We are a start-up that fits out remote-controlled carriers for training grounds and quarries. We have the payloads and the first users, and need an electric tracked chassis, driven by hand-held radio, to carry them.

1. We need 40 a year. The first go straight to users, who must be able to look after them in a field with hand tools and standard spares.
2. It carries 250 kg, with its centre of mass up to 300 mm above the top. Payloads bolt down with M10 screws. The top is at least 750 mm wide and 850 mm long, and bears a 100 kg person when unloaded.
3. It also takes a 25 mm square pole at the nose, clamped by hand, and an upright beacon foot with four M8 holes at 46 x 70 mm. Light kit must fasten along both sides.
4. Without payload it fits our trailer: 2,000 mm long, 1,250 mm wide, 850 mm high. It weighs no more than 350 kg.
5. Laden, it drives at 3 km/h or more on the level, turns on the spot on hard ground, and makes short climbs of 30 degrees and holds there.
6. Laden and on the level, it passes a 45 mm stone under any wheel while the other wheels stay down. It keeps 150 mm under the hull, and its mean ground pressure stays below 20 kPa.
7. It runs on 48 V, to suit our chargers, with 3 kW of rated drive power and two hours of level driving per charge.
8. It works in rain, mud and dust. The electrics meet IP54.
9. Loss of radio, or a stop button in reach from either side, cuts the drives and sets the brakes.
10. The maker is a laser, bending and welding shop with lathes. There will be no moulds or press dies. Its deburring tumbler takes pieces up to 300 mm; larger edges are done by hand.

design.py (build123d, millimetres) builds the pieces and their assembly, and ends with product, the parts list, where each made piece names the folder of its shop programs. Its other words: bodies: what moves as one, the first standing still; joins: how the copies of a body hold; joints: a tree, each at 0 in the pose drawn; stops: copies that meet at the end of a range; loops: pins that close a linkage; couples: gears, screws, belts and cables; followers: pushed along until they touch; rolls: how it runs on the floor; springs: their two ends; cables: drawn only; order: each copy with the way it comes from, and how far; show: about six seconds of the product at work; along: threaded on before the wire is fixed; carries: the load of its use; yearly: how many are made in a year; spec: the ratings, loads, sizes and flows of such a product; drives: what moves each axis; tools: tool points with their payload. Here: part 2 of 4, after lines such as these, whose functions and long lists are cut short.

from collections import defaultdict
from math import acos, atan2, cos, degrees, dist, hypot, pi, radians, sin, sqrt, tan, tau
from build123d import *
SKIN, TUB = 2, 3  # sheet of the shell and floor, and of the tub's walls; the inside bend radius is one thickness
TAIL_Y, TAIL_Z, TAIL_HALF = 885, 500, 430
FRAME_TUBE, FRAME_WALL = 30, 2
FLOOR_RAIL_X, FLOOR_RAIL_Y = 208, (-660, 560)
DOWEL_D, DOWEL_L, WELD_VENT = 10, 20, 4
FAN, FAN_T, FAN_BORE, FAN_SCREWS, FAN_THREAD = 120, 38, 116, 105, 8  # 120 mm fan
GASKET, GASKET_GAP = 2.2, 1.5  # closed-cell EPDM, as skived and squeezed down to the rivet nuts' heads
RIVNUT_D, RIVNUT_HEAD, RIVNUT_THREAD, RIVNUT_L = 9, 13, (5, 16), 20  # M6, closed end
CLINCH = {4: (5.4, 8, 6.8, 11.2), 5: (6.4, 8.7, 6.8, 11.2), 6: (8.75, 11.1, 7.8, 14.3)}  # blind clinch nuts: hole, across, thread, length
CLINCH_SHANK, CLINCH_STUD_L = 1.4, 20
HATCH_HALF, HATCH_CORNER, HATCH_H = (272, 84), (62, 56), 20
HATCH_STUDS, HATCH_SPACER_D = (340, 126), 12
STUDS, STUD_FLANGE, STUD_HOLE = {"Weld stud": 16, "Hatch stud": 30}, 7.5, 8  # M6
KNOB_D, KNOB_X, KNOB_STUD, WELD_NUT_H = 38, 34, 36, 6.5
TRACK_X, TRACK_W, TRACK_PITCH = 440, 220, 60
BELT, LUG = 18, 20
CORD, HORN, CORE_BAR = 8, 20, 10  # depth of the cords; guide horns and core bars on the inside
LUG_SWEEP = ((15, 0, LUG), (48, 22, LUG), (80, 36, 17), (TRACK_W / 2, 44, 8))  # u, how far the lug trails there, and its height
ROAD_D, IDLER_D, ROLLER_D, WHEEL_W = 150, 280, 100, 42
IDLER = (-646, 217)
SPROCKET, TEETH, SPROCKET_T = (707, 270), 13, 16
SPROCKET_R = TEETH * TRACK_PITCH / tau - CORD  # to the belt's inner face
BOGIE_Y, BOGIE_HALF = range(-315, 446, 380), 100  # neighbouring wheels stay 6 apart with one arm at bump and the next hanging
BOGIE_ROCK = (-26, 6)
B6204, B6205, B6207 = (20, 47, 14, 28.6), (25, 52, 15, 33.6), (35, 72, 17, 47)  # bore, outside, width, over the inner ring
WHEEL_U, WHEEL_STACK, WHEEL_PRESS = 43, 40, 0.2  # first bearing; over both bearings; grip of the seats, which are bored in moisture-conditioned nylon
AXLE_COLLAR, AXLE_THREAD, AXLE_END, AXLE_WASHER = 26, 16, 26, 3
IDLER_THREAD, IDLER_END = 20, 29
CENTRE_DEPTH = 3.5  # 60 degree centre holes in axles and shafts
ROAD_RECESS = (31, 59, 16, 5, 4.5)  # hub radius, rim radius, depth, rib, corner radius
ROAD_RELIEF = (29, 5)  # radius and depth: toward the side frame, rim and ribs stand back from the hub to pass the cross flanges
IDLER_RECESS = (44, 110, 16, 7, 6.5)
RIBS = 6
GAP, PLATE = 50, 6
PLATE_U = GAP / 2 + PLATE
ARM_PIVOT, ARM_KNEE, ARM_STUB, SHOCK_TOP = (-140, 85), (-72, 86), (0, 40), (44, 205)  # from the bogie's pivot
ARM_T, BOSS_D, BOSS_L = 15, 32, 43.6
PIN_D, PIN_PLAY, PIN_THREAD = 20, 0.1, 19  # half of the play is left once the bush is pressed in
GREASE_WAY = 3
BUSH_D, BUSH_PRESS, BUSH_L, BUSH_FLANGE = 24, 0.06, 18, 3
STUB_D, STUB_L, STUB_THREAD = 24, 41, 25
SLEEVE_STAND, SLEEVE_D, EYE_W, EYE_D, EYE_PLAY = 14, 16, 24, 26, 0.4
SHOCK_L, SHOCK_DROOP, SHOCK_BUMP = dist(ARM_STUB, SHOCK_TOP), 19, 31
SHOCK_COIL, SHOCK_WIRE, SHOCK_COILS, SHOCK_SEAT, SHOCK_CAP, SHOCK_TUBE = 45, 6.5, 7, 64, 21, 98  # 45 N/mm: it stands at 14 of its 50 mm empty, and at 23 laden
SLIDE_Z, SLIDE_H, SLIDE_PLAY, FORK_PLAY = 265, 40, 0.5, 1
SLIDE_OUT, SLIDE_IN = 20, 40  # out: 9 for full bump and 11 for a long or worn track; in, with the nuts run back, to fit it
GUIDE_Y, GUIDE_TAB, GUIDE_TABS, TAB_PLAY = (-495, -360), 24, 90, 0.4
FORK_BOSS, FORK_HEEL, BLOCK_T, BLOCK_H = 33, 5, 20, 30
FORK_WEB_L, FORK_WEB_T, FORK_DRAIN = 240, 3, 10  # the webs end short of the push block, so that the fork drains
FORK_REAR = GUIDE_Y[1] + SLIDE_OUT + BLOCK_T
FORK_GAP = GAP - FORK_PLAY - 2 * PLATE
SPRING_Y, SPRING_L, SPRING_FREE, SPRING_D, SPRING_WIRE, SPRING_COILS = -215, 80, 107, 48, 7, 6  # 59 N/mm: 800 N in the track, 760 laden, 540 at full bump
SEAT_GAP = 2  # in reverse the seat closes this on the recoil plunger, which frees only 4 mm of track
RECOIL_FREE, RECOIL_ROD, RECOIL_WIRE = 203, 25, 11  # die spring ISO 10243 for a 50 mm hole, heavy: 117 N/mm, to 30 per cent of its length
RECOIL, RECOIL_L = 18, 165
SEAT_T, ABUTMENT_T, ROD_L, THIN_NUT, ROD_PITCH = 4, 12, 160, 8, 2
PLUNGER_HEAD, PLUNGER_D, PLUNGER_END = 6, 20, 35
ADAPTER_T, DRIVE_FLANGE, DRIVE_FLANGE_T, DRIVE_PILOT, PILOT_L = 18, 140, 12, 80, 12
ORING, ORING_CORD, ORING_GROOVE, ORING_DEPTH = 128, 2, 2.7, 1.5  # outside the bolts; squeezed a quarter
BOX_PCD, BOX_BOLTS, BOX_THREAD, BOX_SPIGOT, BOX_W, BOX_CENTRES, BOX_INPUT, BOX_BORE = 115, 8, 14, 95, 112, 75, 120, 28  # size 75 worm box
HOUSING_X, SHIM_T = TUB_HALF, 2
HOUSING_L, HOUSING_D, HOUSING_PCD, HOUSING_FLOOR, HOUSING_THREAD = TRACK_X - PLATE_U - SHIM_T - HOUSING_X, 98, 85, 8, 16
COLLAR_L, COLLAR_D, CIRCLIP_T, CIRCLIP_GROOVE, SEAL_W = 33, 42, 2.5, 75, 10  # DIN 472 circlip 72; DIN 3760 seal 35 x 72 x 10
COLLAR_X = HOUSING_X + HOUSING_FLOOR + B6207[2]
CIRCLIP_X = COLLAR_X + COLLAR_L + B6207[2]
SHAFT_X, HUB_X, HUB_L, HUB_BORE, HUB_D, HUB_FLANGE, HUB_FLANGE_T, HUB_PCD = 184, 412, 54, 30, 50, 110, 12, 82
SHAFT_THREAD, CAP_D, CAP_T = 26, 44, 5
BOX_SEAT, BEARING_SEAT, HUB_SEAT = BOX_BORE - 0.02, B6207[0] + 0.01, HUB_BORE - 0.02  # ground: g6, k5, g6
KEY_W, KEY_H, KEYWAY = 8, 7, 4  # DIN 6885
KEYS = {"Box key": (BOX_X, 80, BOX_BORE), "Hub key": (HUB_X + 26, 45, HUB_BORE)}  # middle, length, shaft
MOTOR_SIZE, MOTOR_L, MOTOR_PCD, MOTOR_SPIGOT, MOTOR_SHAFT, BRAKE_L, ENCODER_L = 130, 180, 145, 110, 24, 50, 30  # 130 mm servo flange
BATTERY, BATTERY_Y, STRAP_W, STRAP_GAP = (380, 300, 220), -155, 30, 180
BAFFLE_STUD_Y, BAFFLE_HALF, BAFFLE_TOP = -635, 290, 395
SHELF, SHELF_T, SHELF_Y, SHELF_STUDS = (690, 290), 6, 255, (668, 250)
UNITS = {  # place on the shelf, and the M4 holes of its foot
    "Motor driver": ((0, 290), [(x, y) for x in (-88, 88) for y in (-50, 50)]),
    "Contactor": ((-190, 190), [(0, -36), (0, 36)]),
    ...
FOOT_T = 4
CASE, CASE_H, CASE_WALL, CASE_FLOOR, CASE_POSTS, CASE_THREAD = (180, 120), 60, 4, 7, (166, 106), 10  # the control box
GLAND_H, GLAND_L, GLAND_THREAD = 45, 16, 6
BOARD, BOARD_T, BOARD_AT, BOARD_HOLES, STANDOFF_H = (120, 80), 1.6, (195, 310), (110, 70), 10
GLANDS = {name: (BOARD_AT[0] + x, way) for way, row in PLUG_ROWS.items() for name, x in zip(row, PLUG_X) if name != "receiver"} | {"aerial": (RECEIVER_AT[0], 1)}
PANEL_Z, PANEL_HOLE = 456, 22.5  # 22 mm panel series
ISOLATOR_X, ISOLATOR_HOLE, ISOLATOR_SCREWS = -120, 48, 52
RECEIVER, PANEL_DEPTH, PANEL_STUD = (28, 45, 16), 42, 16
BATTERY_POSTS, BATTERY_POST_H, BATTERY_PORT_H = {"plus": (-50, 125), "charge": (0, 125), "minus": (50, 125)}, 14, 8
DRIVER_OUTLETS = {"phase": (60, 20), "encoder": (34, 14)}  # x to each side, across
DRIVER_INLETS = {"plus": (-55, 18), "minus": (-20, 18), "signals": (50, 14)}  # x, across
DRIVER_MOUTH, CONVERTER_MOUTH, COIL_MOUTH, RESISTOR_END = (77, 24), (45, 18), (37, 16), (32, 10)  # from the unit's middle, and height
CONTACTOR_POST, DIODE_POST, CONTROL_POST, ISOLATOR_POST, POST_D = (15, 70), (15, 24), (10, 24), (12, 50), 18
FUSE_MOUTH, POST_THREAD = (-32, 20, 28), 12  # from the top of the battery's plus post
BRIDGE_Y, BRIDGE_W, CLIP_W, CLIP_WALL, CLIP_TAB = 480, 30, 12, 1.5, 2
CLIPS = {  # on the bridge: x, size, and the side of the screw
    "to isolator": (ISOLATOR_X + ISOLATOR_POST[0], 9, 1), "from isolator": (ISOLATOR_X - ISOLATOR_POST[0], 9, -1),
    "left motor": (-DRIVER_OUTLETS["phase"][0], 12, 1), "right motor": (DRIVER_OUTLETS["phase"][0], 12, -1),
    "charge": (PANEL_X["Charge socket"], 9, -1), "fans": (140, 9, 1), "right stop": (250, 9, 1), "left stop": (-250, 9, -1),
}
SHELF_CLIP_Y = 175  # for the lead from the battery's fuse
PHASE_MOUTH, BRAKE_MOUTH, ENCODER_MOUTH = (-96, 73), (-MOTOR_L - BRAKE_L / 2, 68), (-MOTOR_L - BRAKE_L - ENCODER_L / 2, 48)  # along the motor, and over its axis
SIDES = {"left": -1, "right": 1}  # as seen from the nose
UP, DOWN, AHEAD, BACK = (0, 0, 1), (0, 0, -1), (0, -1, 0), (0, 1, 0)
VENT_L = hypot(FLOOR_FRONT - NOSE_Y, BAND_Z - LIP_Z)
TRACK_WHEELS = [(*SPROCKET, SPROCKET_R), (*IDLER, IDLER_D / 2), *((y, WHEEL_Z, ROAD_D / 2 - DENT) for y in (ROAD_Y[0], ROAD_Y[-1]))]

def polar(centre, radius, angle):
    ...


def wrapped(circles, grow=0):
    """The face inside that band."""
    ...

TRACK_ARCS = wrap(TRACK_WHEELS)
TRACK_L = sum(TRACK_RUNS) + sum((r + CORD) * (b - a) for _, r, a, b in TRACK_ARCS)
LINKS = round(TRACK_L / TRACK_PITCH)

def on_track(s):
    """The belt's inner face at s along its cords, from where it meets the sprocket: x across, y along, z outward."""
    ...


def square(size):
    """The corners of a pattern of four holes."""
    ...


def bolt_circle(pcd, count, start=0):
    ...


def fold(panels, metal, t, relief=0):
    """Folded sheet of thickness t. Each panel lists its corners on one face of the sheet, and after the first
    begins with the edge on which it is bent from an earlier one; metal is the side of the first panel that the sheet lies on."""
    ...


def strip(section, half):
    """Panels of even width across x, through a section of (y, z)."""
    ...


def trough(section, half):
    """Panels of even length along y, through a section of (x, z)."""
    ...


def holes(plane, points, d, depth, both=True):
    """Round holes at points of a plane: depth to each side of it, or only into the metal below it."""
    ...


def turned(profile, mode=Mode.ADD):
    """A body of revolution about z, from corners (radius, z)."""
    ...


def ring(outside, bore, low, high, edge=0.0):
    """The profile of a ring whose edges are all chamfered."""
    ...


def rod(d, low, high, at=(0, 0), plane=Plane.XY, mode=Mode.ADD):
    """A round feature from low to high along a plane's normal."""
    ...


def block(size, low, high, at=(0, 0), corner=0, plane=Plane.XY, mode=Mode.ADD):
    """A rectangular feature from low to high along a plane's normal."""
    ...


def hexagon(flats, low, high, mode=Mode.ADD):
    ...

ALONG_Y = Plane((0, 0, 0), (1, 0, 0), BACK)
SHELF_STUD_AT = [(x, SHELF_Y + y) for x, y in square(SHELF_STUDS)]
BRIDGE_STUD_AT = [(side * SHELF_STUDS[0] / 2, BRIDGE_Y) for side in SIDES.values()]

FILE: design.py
def make_arm_boss():
    with BuildPart() as boss:
        turned(ring(BOSS_D, BUSH_D, -BOSS_L / 2, BOSS_L / 2, 0.6))
    return boss.part


def make_bush():  # grease enters between the two of a boss, and drives the dirt out past their flanges
    r, b = (BUSH_D + BUSH_PRESS) / 2, PIN_D / 2
    with BuildPart() as bush:
        turned([(b, 0.5 - BUSH_L), (b + 0.5, -BUSH_L), (r - 0.5, -BUSH_L), (r, 1 - BUSH_L), (r, 0), (BOSS_D / 2, 0), (BOSS_D / 2, BUSH_FLANGE), (b + 0.5, BUSH_FLANGE), (b, BUSH_FLANGE - 0.5)])
    return bush.part


def make_pivot_pin():  # also spaces the frame plates; M10 in both ends
    with BuildPart() as pin:
        turned(ring(PIN_D - PIN_PLAY, 8.5, -GAP / 2, GAP / 2))
        chamfer(edges().filter_by(GeomType.CIRCLE).sort_by(SortBy.RADIUS)[-2:], 0.8)
        rod(10, GAP / 2 - PIN_THREAD, GAP / 2, mode=Mode.SUBTRACT)
        rod(10, -GAP / 2, PIN_THREAD - GAP / 2, mode=Mode.SUBTRACT)
        rod(GREASE_WAY, -PIN_D / 2, 0, plane=Plane.YZ, mode=Mode.SUBTRACT)
    return pin.part


def make_shock_stub():
    with BuildPart() as stub:
        turned(ring(STUB_D, 8.5, -STUB_L, 0))
        chamfer(edges().filter_by(GeomType.CIRCLE).sort_by(SortBy.RADIUS)[-2:], 0.5)
        rod(10, -STUB_THREAD, 0, mode=Mode.SUBTRACT)
    return stub.part


def make_shock_sleeve():
    r, end = (SLEEVE_D - 0.1) / 2, SLEEVE_STAND + EYE_W + EYE_PLAY
    with BuildPart() as sleeve:
        turned([(5.1, 0), (STUB_D / 2, 0), (STUB_D / 2, SLEEVE_STAND), (r, SLEEVE_STAND), (r, end - 0.4), (r - 0.4, end), (5.1, end)])
    return sleeve.part


def make_bogie_plate():
    swing = ARM_STUB[1]
    slack = degrees(0.5 / swing)  # the shock stub meets the slot's ends
    with BuildPart() as plate:
        with BuildSketch(Plane.YZ):
            add(wrapped([(BOGIE_HALF, 0, 20), (-8, swing - 12, 36), (-BOGIE_HALF, 0, 20)]))
            SlotArc(Edge.make_circle(swing, start_angle=90 - BOGIE_ROCK[1] + slack, end_angle=90 - BOGIE_ROCK[0] - slack), STUB_D + 1, mode=Mode.SUBTRACT)
        extrude(amount=PLATE / 2, both=True)
        holes(Plane.YZ, [(-BOGIE_HALF, 0), (BOGIE_HALF, 0)], B6204[0] + 0.3, PLATE)
        holes(Plane.YZ, [(0, 0)], 10.5, PLATE)
    return plate.part


# ================================================================ Wheels and axles
def centre_hole(face, inward):
    return [(CENTRE_DEPTH * tan(radians(30)), face), (0, face + inward * CENTRE_DEPTH)]


def axle_end(seat, thread, shoulder, length):
    """From a seat's end, which stops short of the nut, to the tip. The thread runs out under the washer, so that the whole nut bears."""
    return [(seat / 2, shoulder - 1.3), (seat / 2 - 0.8, shoulder - 0.5), (thread / 2, shoulder - 0.5),
            (thread / 2, shoulder + length - 1.5), (thread / 2 - 1.5, shoulder + length), *centre_hole(shoulder + length, -1)]


def make_wheel_axle():  # for twin road wheels and twin rollers; its collar stands between two plates
    half = [(AXLE_COLLAR / 2, GAP / 2), (B6204[0] / 2, GAP / 2), *axle_end(B6204[0], AXLE_THREAD, WHEEL_U + WHEEL_STACK, AXLE_END)]
    with BuildPart() as axle:
        turned([(r, -z) for r, z in reversed(half)] + half)
    return axle.part


def make_idler_axle():
    half = axle_end(B6205[0], IDLER_THREAD, WHEEL_U + WHEEL_STACK, IDLER_END)
    with BuildPart() as axle:
        turned([(r, -z) for r, z in reversed(half)] + half)
    return axle.part


def spacer(bearing):
    with BuildPart() as tube:
        turned(ring(bearing[0] + 7, bearing[0] + 0.2, 0, WHEEL_STACK - 2 * bearing[2]))
    return tube.part


def make_wheel_spacer():
    return spacer(B6204)


def make_idler_spacer():
    return spacer(B6205)


def wheel_pocket(recess):
    """One of the pockets between the ribs, about +x."""
    hub, rim, _, rib, corner = recess
    apex, half = rib / 2 / sin(pi / RIBS), pi / RIBS
    with BuildSketch() as pocket:
        Circle(rim)
        Circle(hub, mode=Mode.SUBTRACT)
        Polygon((apex, 0), polar((apex, 0), 2 * rim, -half), polar((apex, 0), 2 * rim, half), align=None, mode=Mode.INTERSECT)
        fillet([v for v in pocket.vertices() if abs(v.Y) > 1], corner)
    return pocket.sketch


def wheel(d, bearing, recess=None, relief=(0, 0)):
    seat, land, face = (bearing[1] - WHEEL_PRESS) / 2, WHEEL_STACK / 2 - bearing[2], WHEEL_W / 2
    half = [(seat - 3, land), (seat, land), (seat, face - 1), (seat + 1, face), (d / 2, face)]
    boss, step = relief
    back = [*half[:-1], (boss, face), (boss, face - step), (d / 2, face - step)] if step else half
    pocket = recess and wheel_pocket(recess)
    with BuildPart() as disc:
        turned([(r, -z) for r, z in back] + half[::-1])
        fillet(edges().filter_by(GeomType.CIRCLE).sort_by(SortBy.RADIUS)[-2:], 5)
        for way in (1, -1) if recess else ():
            with BuildSketch(Plane.XY.offset(way * face)):
                with PolarLocations(0, RIBS):
                    add(pocket)
            extrude(amount=-way * recess[2], mode=Mode.SUBTRACT)
    return disc.part


def make_road_wheel():
    return wheel(ROAD_D, B6204, ROAD_RECESS, ROAD_RELIEF)


def make_idler_wheel():
    return wheel(IDLER_D, B6205, IDLER_RECESS)


def make_roller():
    return wheel(ROLLER_D, B6204)


# ================================================================ Tensioner
def make_fork_plate():  # its shoulder meets the lower guide when the idler is fully back, and its heel the upper one when fully out
    low, high, shoulder = SLIDE_Z - SLIDE_H / 2, SLIDE_Z + SLIDE_H / 2, GUIDE_Y[0] - SLIDE_IN
    with BuildPart() as plate:
        with BuildSketch(Plane.YZ):
            add(wrapped([(*IDLER, 28), (shoulder - 10, low - 14, 10), (shoulder - 10, high - 10, 10), (shoulder - 55, high - 20, 20)]))
            with Locations(((shoulder - 10 + FORK_REAR) / 2, SLIDE_Z)):
                Rectangle(FORK_REAR - shoulder + 10, SLIDE_H)
            with Locations((FORK_REAR - BLOCK_T / 2, high)):
                Rectangle(BLOCK_T, 2 * FORK_HEEL)
        extrude(amount=PLATE / 2, both=True)
        holes(Plane.YZ, [IDLER], FORK_BOSS + 0.3, PLATE)
    return plate.part


def make_fork_web():  # two close the fork to a box against the idler's side load; their beads lie below the sliding edges
    with BuildPart() as web:
        block((FORK_GAP, FORK_WEB_L), -FORK_WEB_T / 2, FORK_WEB_T / 2)
    return web.part


def make_fork_boss():
    with BuildPart() as boss:
        turned(ring(FORK_BOSS, B6205[0] + 0.2, -WHEEL_U, WHEEL_U, 0.5))
    return boss.part


def make_push_block():
    with BuildPart() as piece:
        block((FORK_GAP, BLOCK_H), 0, BLOCK_T)
        holes(Plane.XY, [(0, 0)], 16, BLOCK_T)
    return piece.part


def make_slide_guide():
    with BuildPart() as guide:
        with BuildSketch():
            Rectangle(GAP, GUIDE_Y[1] - GUIDE_Y[0])
            with GridLocations(0, GUIDE_TABS, 1, 2):
                Rectangle(2 * PLATE_U, GUIDE_TAB)
        extrude(amount=PLATE / 2, both=True)
    return guide.part


def make_abutment():
    with BuildPart() as plate:
        with BuildSketch():
            Rectangle(GAP, SPRING_D)
            Rectangle(2 * PLATE_U, GUIDE_TAB)
            Circle((PLUNGER_D + 0.5) / 2, mode=Mode.SUBTRACT)
        extrude(amount=ABUTMENT_T)
    return plate.part


def make_spring_seat():  # it sits on the rod's end and moves with it, so that no thread slides in a bore
    pilot, end = SPRING_D / 2 - SPRING_WIRE - 0.5, SPRING_L - SEAT_GAP
    with BuildPart() as seat:
        turned([(8.25, -SEAT_T), (SPRING_D / 2, -SEAT_T), (SPRING_D / 2, 0), (pilot, 0), (pilot, end - 1), (pilot - 1, end), (8.25, end)])
    return seat.part


def make_recoil_plunger():  # its nut, drawn up to the shoulder, cages the spring; the step meets the abutment at the end of the recoil
    pilot, shank = RECOIL_ROD / 2, PLUNGER_D / 2
    step, shoulder = PLUNGER_HEAD + RECOIL_L - RECOIL, PLUNGER_HEAD + RECOIL_L + ABUTMENT_T
    with BuildPart() as plunger:
        turned([(0, 0), (SPRING_D / 2, 0), (SPRING_D / 2, PLUNGER_HEAD), (pilot, PLUNGER_HEAD), (pilot, step), (shank, step), (shank, shoulder - 0.5), (shank - 0.5, shoulder), (AXLE_THREAD / 2, shoulder),
                *axle_end(PLUNGER_D, AXLE_THREAD, shoulder, PLUNGER_END)[3:]])
    return plunger.part


def coil_spring(wire, length):
    with BuildPart() as spring:
        turned(ring(SPRING_D, SPRING_D - 2 * wire, 0, length))
    return spring.part


def make_tension_spring():
    return coil_spring(SPRING_WIRE, SPRING_L)


def make_recoil_spring():
    return coil_spring(RECOIL_WIRE, RECOIL_L)


# ================================================================ Drive (z points outward along the sprocket's axis)
def make_drive_housing(milled=True):
    seat, groove, barrel, pilot = B6207[1] / 2, CIRCLIP_X - HOUSING_X, HOUSING_D / 2, (DRIVE_PILOT - 0.05) / 2
    with BuildPart() as housing:
        turned([(seat - 4, -PILOT_L), (pilot - 1, -PILOT_L), (pilot, 1 - PILOT_L), (pilot, 0), (DRIVE_FLANGE / 2, 0), (DRIVE_FLANGE / 2, DRIVE_FLANGE_T - 1),
                (DRIVE_FLANGE / 2 - 1, DRIVE_FLANGE_T), (barrel, DRIVE_FLANGE_T), (barrel, HOUSING_L - 1), (barrel - 1, HOUSING_L),
                (seat + 0.8, HOUSING_L), (seat, HOUSING_L - 1.5), (seat, HOUSING_FLOOR), (seat - 4, HOUSING_FLOOR)])
        rod(CIRCLIP_GROOVE, groove, groove + CIRCLIP_T + 0.15, mode=Mode.SUBTRACT)
        if milled:
            turned(ring(ORING + 2 * ORING_GROOVE, ORING, 0, ORING_DEPTH), Mode.SUBTRACT)
        holes(Plane.XY, bolt_circle(BOX_PCD, BOX_BOLTS), 9, DRIVE_FLANGE_T)
        holes(Plane.XY.offset(HOUSING_L), bolt_circle(HOUSING_PCD, 4, 45), 6, HOUSING_THREAD, both=False)
    return housing.part


def make_housing_shim():  # picked from 1 to 3 thick, to the gap that the welded hull leaves under the inner plate
    with BuildPart() as shim:
        turned(ring(HOUSING_D, HUB_D + 10, 0, SHIM_T))
        holes(Plane.XY, bolt_circle(HOUSING_PCD, 4, 45), 7, SHIM_T)
    return shim.part


def make_bearing_spacer():  # between the outer rings
    with BuildPart() as tube:
        turned(ring(B6207[1] - 0.2, B6207[1] - 8, 0, COLLAR_L))
    return tube.part


def make_box_adapter():  # centres the worm box on the housing's pilot
    spigot, pilot = BOX_SPIGOT / 2, DRIVE_PILOT / 2
    with BuildPart() as adapter:
        turned([(spigot + 0.5, 0), (DRIVE_FLANGE / 2, 0), (DRIVE_FLANGE / 2, ADAPTER_T), (pilot, ADAPTER_T), (pilot, 4), (spigot, 4), (spigot, 0.5)])
        holes(Plane.XY, bolt_circle(BOX_PCD, BOX_BOLTS), 9, ADAPTER_T)
    return adapter.part


def keyway_plane(name):
    """The floor of a keyway on the shaft's +x side: x along the shaft."""
    middle, _, d = KEYS[name]
    return Plane((d / 2 - KEYWAY, 0, middle - SHAFT_X), UP, (1, 0, 0))


SHAFT_L, SHAFT_COLLAR, SHAFT_SHOULDER = HUB_X + HUB_L - 1 - SHAFT_X, COLLAR_X - SHAFT_X, HUB_X - SHAFT_X
SHAFT_STEP = SHAFT_COLLAR - B6207[2] - 3


def make_drive_shaft():
    box, seat, hub = BOX_SEAT / 2, BEARING_SEAT / 2, HUB_SEAT / 2
    step, collar, shoulder = SHAFT_STEP, SHAFT_COLLAR, SHAFT_SHOULDER
    with BuildPart() as shaft:
        turned([*centre_hole(0, 1)[::-1], (box - 1, 0), (box, 1), (box, step), (seat - 1, step), (seat, step + 2), (seat, collar), (COLLAR_D / 2, collar), (COLLAR_D / 2, collar + COLLAR_L),
                (seat, collar + COLLAR_L), (seat, shoulder - 1.5), (seat - 0.6, shoulder), (hub, shoulder), (hub, SHAFT_L - 1), (hub - 1, SHAFT_L), (0, SHAFT_L)])
        rod(12, SHAFT_L - SHAFT_THREAD, SHAFT_L, mode=Mode.SUBTRACT)
        for name, (_, length, _) in KEYS.items():
            with BuildSketch(keyway_plane(name)):
                SlotOverall(length, KEY_W)
            extrude(amount=KEY_H, mode=Mode.SUBTRACT)
    return shaft.part


HUB_FACE = TRACK_X - SPROCKET_T / 2 - HUB_X
HUB_KEYWAY = HUB_BORE / 2 + KEY_H - KEYWAY + 0.3


def make_sprocket_hub():
    bore, r = HUB_BORE / 2, HUB_D / 2
    with BuildPart() as hub:
        turned([(bore, 0.5), (bore + 0.5, 0), (r, 0), (r, HUB_FACE - HUB_FLANGE_T), (HUB_FLANGE / 2, HUB_FACE - HUB_FLANGE_T), (HUB_FLANGE / 2, HUB_FACE),
                (r, HUB_FACE), (r, HUB_L - 1), (r - 1, HUB_L), (bore + 0.5, HUB_L), (bore, HUB_L - 0.5)])
        block((HUB_KEYWAY, KEY_W), 0, HUB_L, (HUB_KEYWAY / 2, 0), mode=Mode.SUBTRACT)
        holes(Plane.XY.offset(HUB_FACE), bolt_circle(HUB_PCD, 4, 45), 10, HUB_FLANGE_T, both=False)
    return hub.part


def make_hub_cap():
    with BuildPart() as cap:
        turned([(6.5, 0), (CAP_D / 2, 0), (CAP_D / 2, CAP_T - 1), (CAP_D / 2 - 1, CAP_T), (6.5, CAP_T)])
    return cap.part


def make_sprocket():
    root, gullets = SPROCKET_R - CORE_BAR, [TRACK_ARCS[0][2] + k * tau / TEETH for k in range(TEETH)]
    at = lambda angle, out, across: polar(polar((0, 0), out, angle), across, angle + pi / 2)
    flank = [(SPROCKET_R + 2, 11.5), (SPROCKET_R + 13, 5)]
    outline = []
    for a in gullets:
        b = a + pi / TEETH
        outline += [at(a, root, -15), at(a, root, 15), *(at(b, r, -w) for r, w in flank), *(at(b, r, w) for r, w in flank[::-1])]
    with BuildPart() as sprocket:
        with BuildSketch(Plane.YZ):
            Polygon(*outline, align=None)
            fillet(vertices(), 3)
            with PolarLocations(76, 8, 22.5):
                RegularPolygon(19, 6, mode=Mode.SUBTRACT)
        extrude(amount=SPROCKET_T / 2, both=True)
        holes(Plane.YZ, [(0, 0)], HUB_D + 0.3, SPROCKET_T)
        holes(Plane.YZ, bolt_circle(HUB_PCD, 4, 45), 11, SPROCKET_T)
    return sprocket.part


# ================================================================ Battery bay and electrics
def make_battery_tray():
    end = BATTERY[1] / 2 + 1 + SKIN
    with BuildPart() as tray:
        fold(strip([(-end, 40), (-end, 0), (end, 0), (end, 40)], FLOOR_RAIL_X + FRAME_TUBE / 2), BACK, SKIN)
        holes(Plane.XY, square((2 * FLOOR_RAIL_X, STRAP_GAP)), STUD_HOLE, SKIN)
    return tray.part


def make_battery_strap():
    leg, end, top = BATTERY[0] / 2 + 0.5, FLOOR_RAIL_X + FRAME_TUBE / 2, BATTERY[2] + GASKET_GAP
    with BuildPart() as strap:
        fold(trough([(-end, 0), (-leg, 0), (-leg, top), (leg, top), (leg, 0), (end, 0)], STRAP_W / 2), UP, SKIN)
        holes(Plane.XY, [(side * FLOOR_RAIL_X, 0) for side in SIDES.values()], STUD_HOLE, SKIN)
    return strap.part


def make_strap_pad():
    with BuildPart() as pad:
        block((BATTERY[0] - 20, STRAP_W - 4), 0, GASKET, corner=3)
    return pad.part


def clip_screw(d):
    """From a cable clip's axis to its screw."""
    return d / 2 + CLIP_WALL + CLIP_W / 2


def clip_screws():
    return [(x + way * clip_screw(d), BRIDGE_Y) for x, d, way in CLIPS.values()]


SHELF_CLIP = (CLIPS["to isolator"][0], SHELF_CLIP_Y)
SHELF_CLIP_SCREW = (SHELF_CLIP[0] + clip_screw(CLIPS["to isolator"][1]), SHELF_CLIP_Y)


def make_cable_bridge():  # carries the leads to the motors and the tail
    with BuildPart() as bridge:
        block((SHELF[0], BRIDGE_W), -SHELF_T, 0, (0, BRIDGE_Y), 5)
        holes(Plane.XY, BRIDGE_STUD_AT, STUD_HOLE, SHELF_T)
        holes(Plane.XY, clip_screws(), 4, SHELF_T)
    return bridge.part


def unit_screws():
    return [(x + dx, y + dy) for (x, y), foot in UNITS.values() for dx, dy in foot]


def board_posts():
    return [(BOARD_AT[0] + x, BOARD_AT[1] + y) for x, y in square(BOARD_HOLES)]


def make_electrics_shelf():  # also the driver's heat sink
    with BuildPart() as shelf:
        block(SHELF, -SHELF_T, 0, (0, SHELF_Y), 10)
        holes(Plane.XY, SHELF_STUD_AT, STUD_HOLE, SHELF_T)
        holes(Plane.XY, [*unit_screws(), SHELF_CLIP_SCREW], 4, SHELF_T)
    return shelf.part


def make_safety_board():
    with BuildPart() as board:
        block(BOARD, 0, BOARD_T)
        holes(Plane.XY, square(BOARD_HOLES), 3.2, BOARD_T)
    return board.part


# ================================================================ Bought: track, shocks, drive units
def make_track():
    pitch, half = TRACK_L / LINKS, TRACK_W / 2

    def lug(s, way):
        sections = []
        for k, (u, trail, height) in enumerate(LUG_SWEEP):
            tip = u + (5 if k == 0 else -2 if u == half else 0)
            root = min(u, half - 0.5)
            corners = [(root, -19, BELT - 4), (tip, -7, BELT + height), (tip, 7, BELT + height), (root, 19, BELT - 4)]
            sections.append(Wire.make_polygon([on_track(s + trail).from_local_coords((way * x, ds, out)) for x, ds, out in corners]))
        return Solid.make_loft(sections, ruled=True)

    with BuildPart() as core:  # a steel core bar with its two guide horns
        with BuildSketch(Plane.XZ):
            horn = [(WHEEL_U - 2, 3), (WHEEL_U - 9, -HORN), (21, -HORN), (15, -CORE_BAR)]
            Polygon(*horn, *[(-u, z) for u, z in horn[::-1]], align=None)
        extrude(amount=13, both=True)
    with BuildPart() as window:  # a tooth's pocket, and the crossed slit in the skin over it
        block((SPROCKET_T + 6, 32), -3, 14.5)
        with BuildSketch(Plane.XY.offset(10)):
            Rectangle(2, 20, rotation=28)
            Rectangle(2, 20, rotation=-28)
        extrude(amount=BELT)
    lugs = [lug((k + shift) * pitch, way) for k in range(LINKS) for way, shift in ((1, 0), (-1, 0.5))]
    with BuildPart() as track:
        with BuildSketch(Plane.YZ):
            add(wrapped(TRACK_WHEELS, BELT))
            add(wrapped(TRACK_WHEELS), mode=Mode.SUBTRACT)
        extrude(amount=half, both=True)
        add([on_track((k + 0.5) * pitch).location * window.part for k in range(LINKS)], mode=Mode.SUBTRACT)
        add([on_track(k * pitch).location * core.part for k in range(LINKS)] + lugs)
    return track.part


def shock_eye(z):
    rod(EYE_D, -EYE_W / 2, EYE_W / 2, (0, z), Plane.YZ)
    holes(Plane.YZ, [(0, z)], SLEEVE_D, EYE_W)


def make_shock_body():  # z runs from the lower eye to the upper one
    with BuildPart() as damper:
        turned([(0, 9), (9, 9), (9, 15), (13, 18), (13, SHOCK_SEAT - 8), (SHOCK_COIL / 2, SHOCK_SEAT - 6), (SHOCK_COIL / 2, SHOCK_SEAT), (15.5, SHOCK_SEAT),
                (15.5, SHOCK_SEAT + 5), (13, SHOCK_SEAT + 5), (13, SHOCK_TUBE), (5.05, SHOCK_TUBE), (5.05, SHOCK_TUBE - 6), (10.05, SHOCK_TUBE - 6), (10.05, 24), (0, 24)])
        shock_eye(0)
    return damper.part


def make_shock_rod():  # piston, rod, rubber buffer, spring cap and eye
    piston, cap = SHOCK_TUBE - 6 - SHOCK_DROOP, SHOCK_L - SHOCK_CAP
    with BuildPart() as plunger:
        turned([(0, piston - 8), (10, piston - 8), (10, piston), (5, piston), (5, SHOCK_TUBE + SHOCK_BUMP), (11, SHOCK_TUBE + SHOCK_BUMP), (15.5, cap),
                (SHOCK_COIL / 2, cap), (SHOCK_COIL / 2, cap + 4), (9, cap + 8), (9, SHOCK_L - 9), (0, SHOCK_L - 9)])
        shock_eye(SHOCK_L)
    return plunger.part


def make_shock_spring():
    length = SHOCK_L - SHOCK_CAP - SHOCK_SEAT
    with BuildPart() as spring:
        with BuildLine():
            coil = Helix(length / SHOCK_COILS, length, (SHOCK_COIL - SHOCK_WIRE) / 2)
        with BuildSketch(Plane(coil @ 0, z_dir=coil % 0)):
            Circle(SHOCK_WIRE / 2)
        sweep(is_frenet=True)
        block((SHOCK_COIL + 2, SHOCK_COIL + 2), 0, length, mode=Mode.INTERSECT)  # ground ends
    return spring.part


WORM_AXIS = Plane((0, 0, BOX_CENTRES), (1, 0, 0), BACK)  # worm box: x along the output, the motor toward -y
WORM_D, WORM_SPAN, WORM_WHEEL_D = 40, (12 - BOX_INPUT, 80), 110

def make_worm_box():
    half = BOX_W / 2
    with BuildPart() as case:
        block((172, 172), -half + 8, half - 8, corner=22, plane=Plane.YZ)
        rod(DRIVE_FLANGE, -half, half, plane=Plane.YZ)
        rod(BOX_SPIGOT - 0.05, -half - 3.5, half + 3.5, plane=Plane.YZ)
        block((88, 88), -BOX_INPUT + 12, 92, corner=20, plane=WORM_AXIS)
        block((MOTOR_SIZE, MOTOR_SIZE), -BOX_INPUT, -BOX_INPUT + 14, corner=12, plane=WORM_AXIS)
        for x in range(-18, 19, 12):  # cooling fins
            block((4, 150), BOX_CENTRES + 40, BOX_CENTRES + 52, (x, 0))
        rod(WORM_WHEEL_D + 30, -22, 22, plane=Plane.YZ, mode=Mode.SUBTRACT)
        rod(45.1, -BOX_W, BOX_W, plane=Plane.YZ, mode=Mode.SUBTRACT)
        rod(WORM_D + 0.1, WORM_SPAN[0] - 0.1, WORM_SPAN[1] + 0.1, plane=WORM_AXIS, mode=Mode.SUBTRACT)
        rod(MOTOR_SHAFT + 8, -BOX_INPUT, WORM_SPAN[0], plane=WORM_AXIS, mode=Mode.SUBTRACT)
        rod(MOTOR_SPIGOT + 0.05, -BOX_INPUT, -BOX_INPUT + 5, plane=WORM_AXIS, mode=Mode.SUBTRACT)
        holes(WORM_AXIS.offset(-BOX_INPUT + 7), bolt_circle(MOTOR_PCD, 4, 45), 8, 7)
        for way in (-1, 1):
            holes(Plane.YZ.offset(way * half), bolt_circle(BOX_PCD, BOX_BOLTS), 8, BOX_THREAD)
    return case.part


def make_worm():
    with BuildPart() as worm:
        rod(WORM_D, *WORM_SPAN, plane=WORM_AXIS)
        rod(MOTOR_SHAFT, -BOX_INPUT, -BOX_INPUT + 58, plane=WORM_AXIS, mode=Mode.SUBTRACT)
        block((15.3, KEY_W), -BOX_INPUT, -BOX_INPUT + 58, (15.3 / 2, 0), plane=WORM_AXIS, mode=Mode.SUBTRACT)
    return worm.part


def make_worm_wheel():  # bronze rim on the hollow output shaft
    reach = BOX_BORE / 2 + KEY_H - KEYWAY + 0.3
    with BuildPart() as gear:
        rod(45, -BOX_W / 2 - 4, BOX_W / 2 + 4, plane=Plane.YZ)
        rod(60, -21.9, 21.9, plane=Plane.YZ)
        rod(WORM_WHEEL_D - 0.4, -14, 14, plane=Plane.YZ)
        rod(BOX_BORE, -BOX_W, BOX_W, plane=Plane.YZ, mode=Mode.SUBTRACT)
        block((reach, KEY_W), -BOX_W, BOX_W, (reach / 2, 0), plane=Plane.YZ, mode=Mode.SUBTRACT)
    return gear.part


MOTOR_TOP = Plane((0, 0, 0), (1, 0, 0), (0, -1, 0))  # motor: the shaft along +z, -y is up in the hull


def make_motor_stator():
    with BuildPart() as stator:
        block((MOTOR_SIZE, MOTOR_SIZE), -12, 0, corner=12)
        rod(MOTOR_SPIGOT, 0, 4)
        with BuildSketch(Plane.XY.offset(-12)):
            RegularPolygon(62, 8, major_radius=False, rotation=22.5)
        extrude(amount=12 - MOTOR_L)
        mouth, over = PHASE_MOUTH
        block((36, 36), 60, over + 11, (0, mouth - 34), 4, MOTOR_TOP)  # keyed power socket, facing the flange
        rod(26, mouth - 18, mouth, (0, -over))
        rod(71, -MOTOR_L + 22, -26, mode=Mode.SUBTRACT)
        rod(MOTOR_SHAFT + 6.1, -MOTOR_L, 4, mode=Mode.SUBTRACT)
        holes(Plane.XY, bolt_circle(MOTOR_PCD, 4, 45), 9, 12)
    return stator.part


def make_motor_rotor():
    with BuildPart() as rotor:
        rod(70, -MOTOR_L + 22.2, -26.2)
        rod(MOTOR_SHAFT + 6, -MOTOR_L - BRAKE_L - 10, 5)
        rod(MOTOR_SHAFT, 5, 55)
        block((KEY_H, KEY_W), 14, 50, (MOTOR_SHAFT / 2 - KEYWAY + KEY_H / 2, 0))
    return rotor.part


def make_motor_brake():
    with BuildPart() as brake:
        turned(ring(112, MOTOR_SHAFT + 6.1, -MOTOR_L - BRAKE_L, -MOTOR_L, 1.5))
        rod(14, 54, BRAKE_MOUTH[1], (0, BRAKE_MOUTH[0]), MOTOR_TOP)  # socket
    return brake.part


def make_motor_encoder():
    end = -MOTOR_L - BRAKE_L
    with BuildPart() as encoder:
        turned([(0, end - ENCODER_L), (31, end - ENCODER_L), (34, end - ENCODER_L + 3), (34, end), (16, end), (16, end - 12), (0, end - 12)])
        rod(16, 32, ENCODER_MOUTH[1], (0, ENCODER_MOUTH[0]), MOTOR_TOP)  # socket
    return encoder.part


def make_inner_ring(bearing):
    with BuildPart() as race:
        turned(ring(bearing[3], bearing[0], 0, bearing[2]))
    return race.part


def make_outer_ring(bearing):  # with its two rubber seals, which lie below the faces
    with BuildPart() as race:
        turned(ring(bearing[1], bearing[3] + 0.1, 0, bearing[2]))
        chamfer(edges().filter_by(GeomType.CIRCLE).sort_by(SortBy.RADIUS)[-2:], 0.3)
        for face in (0, bearing[2]):
            holes(Plane.XY.offset(face), [(0, 0)], bearing[1] - 7, 0.6)
    return race.part


def make_ring(outside, bore, t):
    with BuildPart() as flat:
        turned(ring(outside, bore, 0, t))
    return flat.part


def make_circlip():
    with BuildPart() as clip:
        turned(ring(CIRCLIP_GROOVE, 64, 0, CIRCLIP_T))
        block((20, 12), 0, CIRCLIP_T, (35, 0), mode=Mode.SUBTRACT)
    return clip.part


def make_shaft_seal():
    bore, outside = B6207[0] / 2, B6207[1] / 2
    with BuildPart() as seal:
        turned([(bore, 2), (bore + 3, 0), (bore + 5, SEAL_W - 2), (outside - 2, SEAL_W - 2), (outside - 2, 0), (outside, 0), (outside, SEAL_W), (bore + 1, SEAL_W)])
    return seal.part


def make_o_ring():
    with BuildPart() as seal:
        Torus((ORING + ORING_CORD) / 2, ORING_CORD / 2)
    return seal.part


def make_key(name):
    with BuildPart() as key:
        with BuildSketch():
            SlotOverall(KEYS[name][1], KEY_W)
        extrude(amount=KEY_H)
    return key.part


# ================================================================ Bought: fasteners
CAP_HEADS = {3: (5.5, 2.5), 4: (7, 3), 8: (13, 6), 10: (16, 8)}  # across, key
BUTTON_HEADS = {4: (7.6, 2.2, 2.5), 5: (9.5, 2.75, 3), 6: (10.5, 3.3, 4)}  # across, high, key
HEXAGONS = {6: (10, 4, 5.2), 10: (16, 6.4, 8.4), 12: (18, 7.5, 10.8), 16: (24, 10, 14.8), 20: (30, 12.5, 18)}  # flats, bolt head, nut


def shank(d, length):
    turned([(0, -length), (d / 2 - 0.4, -length), (d / 2, 0.4 - length), (d / 2, 0), (0, 0)])


def chamfered_hexagon(flats, height):
    hexagon(flats, 0, height)
    turned([(flats / 2, height), (flats * 0.6, height), (flats * 0.6, height - flats * 0.06)], Mode.SUBTRACT)


def make_screw(standard):
    kind, size = standard.split(" M")
    d, length = map(int, size.split("x"))
    with BuildPart() as screw:
        if kind == "ISO4017":
            chamfered_hexagon(*HEXAGONS[d][:2])
        elif kind == "ISO4762":
            rod(CAP_HEADS[d][0], 0, d)
            hexagon(CAP_HEADS[d][1], d / 2, d, Mode.SUBTRACT)
        else:
            across, high, key = BUTTON_HEADS[d]
            with BuildSketch(Plane.XZ):
                with BuildLine():
                    Polyline((0.37 * d, high), (0, high), (0, 0), (across / 2, 0), (across / 2, 0.15 * high))
                    RadiusArc((across / 2, 0.15 * high), (0.37 * d, high), -0.55 * across)
                make_face()
            revolve(axis=Axis.Z)
            hexagon(key, high * 0.4, high, Mode.SUBTRACT)
        shank(d, length)
    return screw.part


def make_grease_bolt():
    flats, head, _ = HEXAGONS[10]
    with BuildPart() as bolt:
        chamfered_hexagon(flats, head)
        shank(10, 20)
        turned([(0, head), (4, head), (4, head + 2), (3, head + 2), (0, head + 0.5)])  # flush nipple, DIN 3405
        rod(GREASE_WAY, -20, head, mode=Mode.SUBTRACT)
    return bolt.part


def make_hatch_spacer():  # screwed onto its stud, and recessed for the weld
    with BuildPart() as post:
        turned(ring(HATCH_SPACER_D, 6, 0, HATCH_H - SKIN))
        holes(Plane.XY.offset(HATCH_H - SKIN), [(0, 0)], STUD_HOLE, 3)
    return post.part


def make_nut(d, height=None, insert=0.0, flats=None):
    flats, height = flats or HEXAGONS[d][0], height or HEXAGONS[d][2]
    with BuildPart() as nut:
        chamfered_hexagon(flats, height)
        if insert:
            turned([(0, height), (0.47 * flats, height), (0.4 * flats, height + insert), (0, height + insert)])
        rod(d, 0, height + insert, mode=Mode.SUBTRACT)
    return nut.part


def make_stud(d, length):
    with BuildPart() as stud:
        shank(d, length)
    return stud.part


def make_dowel():
    with BuildPart() as pin:
        rod(DOWEL_D, 0, DOWEL_L)
        chamfer(edges().filter_by(GeomType.CIRCLE), 0.5)
    return pin.part


def make_weld_stud(name):
    with BuildPart() as stud:
        shank(6, STUDS[name])
        rod(STUD_FLANGE, -0.8, 0)
    return stud.part


def make_clinch_stud():  # its head is pressed flush into the sheet
    with BuildPart() as stud:
        turned([(0, 0), (3, 0), (3, CLINCH_STUD_L - 0.6), (2.4, CLINCH_STUD_L), (0, CLINCH_STUD_L)])
    return stud.part


def make_flange_nut():
    with BuildPart() as nut:
        chamfered_hexagon(HEXAGONS[6][0], 6.5)
        turned([(0, 0), (7.1, 0), (7.1, 1.1), (4.5, 2.3), (4.5, 8), (3.8, 9), (0, 9)])
        rod(6, 0, 9, mode=Mode.SUBTRACT)
    return nut.part


def make_clinch_nut(d):
    hole, across, depth, length = CLINCH[d]
    barrel, floor, end = hole / 2 - 0.1, depth - CLINCH_SHANK, length - CLINCH_SHANK
    with BuildPart() as nut:
        turned([(0, floor), (d / 2, floor), (d / 2, -CLINCH_SHANK), (hole / 2, -CLINCH_SHANK), (hole / 2, 0), (across / 2, 0), (across / 2, 3), (barrel, 3), (barrel, end), (0, end)])
    return nut.part


def make_rivet_nut():  # setting raises a bulge behind the sheet
    start, end = RIVNUT_THREAD
    with BuildPart() as nut:
        turned([(0, -end), (3, -end), (3, -start), (3.7, -start), (3.7, GASKET_GAP), (RIVNUT_HEAD / 2, GASKET_GAP), (RIVNUT_HEAD / 2, 0), (RIVNUT_D / 2, 0), (RIVNUT_D / 2, -RIVNUT_L), (0, -RIVNUT_L)])
    return nut.part


def make_cable_clip(d):
    r, screw = d / 2 + CLIP_WALL, clip_screw(d)
    with BuildPart() as clip:
        rod(2 * r, -CLIP_W / 2, CLIP_W / 2, (0, -r), ALONG_Y)
        block((screw + CLIP_W / 2, CLIP_W), 0, CLIP_TAB, (screw / 2 + CLIP_W / 4, 0))
        holes(ALONG_Y, [(0, -r)], d + 0.2, CLIP_W)
        holes(Plane.XY, [(screw, 0)], 4.5, CLIP_TAB)
    return clip.part


def make_standoff():
    with BuildPart() as post:
        hexagon(5.5, 0, STANDOFF_H)
        rod(3, STANDOFF_H - 7, STANDOFF_H, mode=Mode.SUBTRACT)
        shank(3, 5)
    return post.part


def make_star_knob():
    with BuildPart() as knob:
        turned([(0, 0), (8.5, 0), (10, 12), (0, 12)])
        with BuildSketch(Plane.XY.offset(12)):
            Circle(KNOB_D / 2)
            with PolarLocations(KNOB_D / 2 + 3, 7):
                Circle(6, mode=Mode.SUBTRACT)
            fillet(vertices().filter_by(lambda v: hypot(v.X, v.Y) > KNOB_D / 2 - 0.1 and abs(v.Y) > 0.1), 2)
        extrude(amount=11)
        chamfer(faces().sort_by(Axis.Z)[-1].edges(), 1.2)
    return knob.part


# ================================================================ Bought: electrics
def unit_foot(name, size):
    block(size, 0, FOOT_T, corner=4)
    holes(Plane.XY, UNITS[name][1], 4.5, FOOT_T)


def make_battery():
    with BuildPart() as pack:
        block(BATTERY[:2], 0, BATTERY[2])
        fillet(edges(), 5)
        for name, at in BATTERY_POSTS.items():
            rod(POST_D, BATTERY[2], BATTERY[2] + (BATTERY_PORT_H if name == "charge" else BATTERY_POST_H), at)
        holes(Plane.XY.offset(BATTERY[2] + BATTERY_POST_H), [BATTERY_POSTS["plus"]], 8, POST_THREAD)
    return pack.part


def make_motor_driver():
    with BuildPart() as driver:
        unit_foot("Motor driver", (190, 130))
        block((160, 130), FOOT_T, 42, corner=4)
        for x in range(-70, 71, 14):  # fins
            block((4, 122), 42, 50, (x, 0))
        mouth, height = DRIVER_MOUTH
        for x, d in DRIVER_OUTLETS.values():
            for side in SIDES.values():
                rod(d, 0, mouth, (side * x, -height), ALONG_Y)
        for x, d in DRIVER_INLETS.values():
            rod(d, -mouth, 0, (x, -height), ALONG_Y)
    return driver.part


def make_contactor():
    with BuildPart() as contactor:
        unit_foot("Contactor", (40, 86))
        rod(56, 0, 56)
        for way in (-1, 1):
            rod(POST_D, 56, CONTACTOR_POST[1], (way * CONTACTOR_POST[0], 0))
        block((14, 12), 0, COIL_MOUTH[0], (0, COIL_MOUTH[1]), plane=Plane.YZ)  # coil socket
    return contactor.part


def make_fuse_holder():  # bolted on the battery's plus post, so that no cable lies ahead of the fuse
    x, y, z = FUSE_MOUTH
    with BuildPart() as holder:
        block((20 - x, 20), 0, 3, (x / 2, 0), 4)
        block((24, 24), 0, z + 10, (x, 0), 4)
        rod(14, 0, y, (x, -z), ALONG_Y)  # the lug, in its boot
        holes(Plane.XY, [(0, 0)], 8.5, 3)
    return holder.part


def make_return_diode():
    with BuildPart() as module:
        unit_foot("Return diode", (82, 26))
        block((56, 26), FOOT_T, 14, corner=3)
        for way in (-1, 1):
            rod(POST_D, 14, DIODE_POST[1], (way * DIODE_POST[0], 0))
    return module.part


CASE_AT = UNITS["Control box"][0]
CASE_BOSSES = [(x - CASE_AT[0], y - CASE_AT[1]) for x, y in board_posts()]
GLAND_SEATS = {name: Plane((x - CASE_AT[0], way * CASE[1] / 2, GLAND_H), (1, 0, 0), (0, way, 0)) for name, (x, way) in GLANDS.items()}


def make_control_box():
    with BuildPart() as case:
        unit_foot("Control box", (CASE[0] + 28, CASE[1] - 20))
        block(CASE, 0, CASE_H, corner=6)
        block([size - 2 * CASE_WALL for size in CASE], CASE_FLOOR, CASE_H, corner=2, mode=Mode.SUBTRACT)
        for at in square(CASE_POSTS):
            block((10, 10), CASE_FLOOR, CASE_H, at, 2)
        holes(Plane.XY.offset(CASE_H), square(CASE_POSTS), 4, CASE_THREAD)
        holes(Plane.XY.offset(CASE_FLOOR), CASE_BOSSES, 3, CASE_FLOOR - 1, both=False)
        for seat in GLAND_SEATS.values():
            holes(seat, [(0, 0)], 12, CASE_WALL)
    return case.part


def make_control_box_lid():
    with BuildPart() as cover:
        block(CASE, 0, CASE_WALL, corner=6)
        holes(Plane.XY, square(CASE_POSTS), 4.5, CASE_WALL)
    return cover.part


def make_cable_gland():
    with BuildPart() as gland:
        hexagon(15, 0, 4)
        turned([(0, -GLAND_THREAD), (6, -GLAND_THREAD), (6, 0), (7, 0), (7, GLAND_L - 3), (5, GLAND_L), (0, GLAND_L)])
        rod(6, -GLAND_THREAD, GLAND_L, mode=Mode.SUBTRACT)
    return gland.part


def make_fan():
    with BuildPart() as fan:
        block((FAN, FAN), 0, FAN_T, corner=6)
        holes(Plane.XY, [(0, 0)], FAN_BORE, FAN_T)
        for strut in ((FAN - 2, 5), (5, FAN - 2)):
            block(strut, 1, 5)
        rod(50, 1, FAN_T - 3)
        holes(Plane.XY, square(FAN_SCREWS), 4, FAN_THREAD)
    return fan.part


def make_control_fuse():
    with BuildPart() as holder:
        unit_foot("Control fuse", (50, 34))
        block((22, 34), FOOT_T, 20, corner=3)
        for way in (-1, 1):
            rod(7, 20, CONTROL_POST[1], (0, way * CONTROL_POST[0]))
    return holder.part


def make_precharge_resistor():
    with BuildPart() as resistor:
        unit_foot("Precharge resistor", (50, 34))
        block((50, 15), FOOT_T, 17)
        rod(4, -RESISTOR_END[0], RESISTOR_END[0], (0, RESISTOR_END[1]), Plane.YZ)
    return resistor.part


def make_converter():
    with BuildPart() as converter:
        unit_foot("Converter", (74, 74))
        block((74, 52), FOOT_T, 32, corner=4)
        rod(14, -CONVERTER_MOUTH[0], CONVERTER_MOUTH[0], (0, CONVERTER_MOUTH[1]), Plane.YZ)  # input and output sockets
    return converter.part


def make_receiver():
    with BuildPart() as receiver:
        block(RECEIVER[:2], 0, RECEIVER[2], corner=3)
    return receiver.part


def make_vent_mesh():
    with BuildPart() as mesh:
        block((2 * BAFFLE_HALF - 20, VENT_L - 46), 0, 0.8, (0, VENT_L / 2 + 3))
    return mesh.part


def make_slot_mesh():
    with BuildPart() as mesh:
        block((96, 20), 0, 0.8)
    return mesh.part


def panel_unit(head):
    """A unit of the 22 mm panel series: its head stands on z = 0, its threaded body goes through the panel."""
    with BuildPart() as unit:
        turned([(0, -PANEL_DEPTH), (9.5, -PANEL_DEPTH), (9.5, -PANEL_STUD), (11, -PANEL_STUD), (11, 0), *head])
    return unit.part


def make_stop_button():
    return panel_unit([(15, 0), (15, 12), (9, 12), (9, 18), (20, 18), (20, 25), (14, 31), (0, 32)])


def make_charge_socket():
    return panel_unit([(15, 0), (15, 3), (12.5, 3), (12.5, 16), (0, 16)])


def make_voltmeter():
    return panel_unit([(14.5, 0), (14.5, 9), (13, 11), (0, 11)])


def make_aerial():  # the antenna lies in the plastic dome outside the hull, which is its ground plane; only the stud with the lead goes through
    with BuildPart() as puck:
        turned([(0, 0), (24, 0), (24, 8), (18, 22), (0, 24)])
        shank(22, PANEL_STUD)
    return puck.part


def make_isolator():
    with BuildPart() as switch:
        block((66, 66), 0, FOOT_T, corner=6)
        holes(Plane.XY, square(ISOLATOR_SCREWS), 4.5, FOOT_T)
        rod(ISOLATOR_HOLE - 1, -36, 18)
        block((12, 46), 18, 34, corner=4)
        for way in (-1, 1):
            rod(POST_D, -ISOLATOR_POST[1], -36, (way * ISOLATOR_POST[0], 0))
    return switch.part


# ================================================================ Layout: each copy's place, body, joins and step of assembly
PLACES, BODIES = defaultdict(list), defaultdict(list, hull=[])
JOINS, JOINTS, STOPS, LOOPS, COUPLES, FOLLOWERS, SPRINGS, DRIVES = [], [], [], [], [], [], [], []
X_AXIS, OUT_OF_DECK = [1, 0, 0], [0, 0, 400]


def copy(name, place=Location(), body="hull"):
    PLACES[name].append(place)
    BODIES[body].append(label := f"{name}-{len(PLACES[name])}")
    return label


def put(copies, way=None, travel=60, **more):
    step = {"put": [copies] if isinstance(copies, str) else list(copies), **more}
    return {**step, "from": [round(v, 6) for v in Vector(way).normalized()], "travel": travel} if way else step


def group(name, steps, *way, **more):
    return [{"group": name, "steps": steps}, put("@" + name, *way, **more)]


def join(kind, piece, *others):
    JOINS.extend([piece, other, kind] for other in others)


def hinge(name, on, moves, at, axis=X_AXIS, **more):
    JOINTS.append({"name": name, "type": "hinge", "on": on, "moves": moves, "at": list(at), "axis": list(axis), **more})


def across(side, x, at, way=1):
    """A place on a cross axis through at = (y, z), x from the hull's middle; z points outward, or inward for way = -1."""
    return Plane((side * x, *at), BACK, (side * way, 0, 0)).location


def clinch(d, sheet, places, way):
    """Blind nuts that are pressed into the back of a sheet."""
    nuts = [copy(f"Clinch nut M{d}", place) for place in places]
    join("crimp", sheet, *nuts)  # the sheet flows into an undercut of the shank and seals it
    return put(nuts, way, 5)


def rivet_nuts(sheet, points, z, face=Location()):
    nuts = [copy("Rivet nut", face * Pos(*p, z)) for p in points]
    join("crimp", sheet, *nuts)
    return put(nuts, Plane(face).z_dir, 25)


def stud_nuts(points, z):
    return put([copy("Flange nut", Pos(*p, z)) for p in points], UP, 20)


def on_band(x, z=PANEL_Z, out=0):
    """A place on the tail's upright band."""
    return Plane((x, TAIL_Y + SKIN + out, z), (1, 0, 0), BACK).location
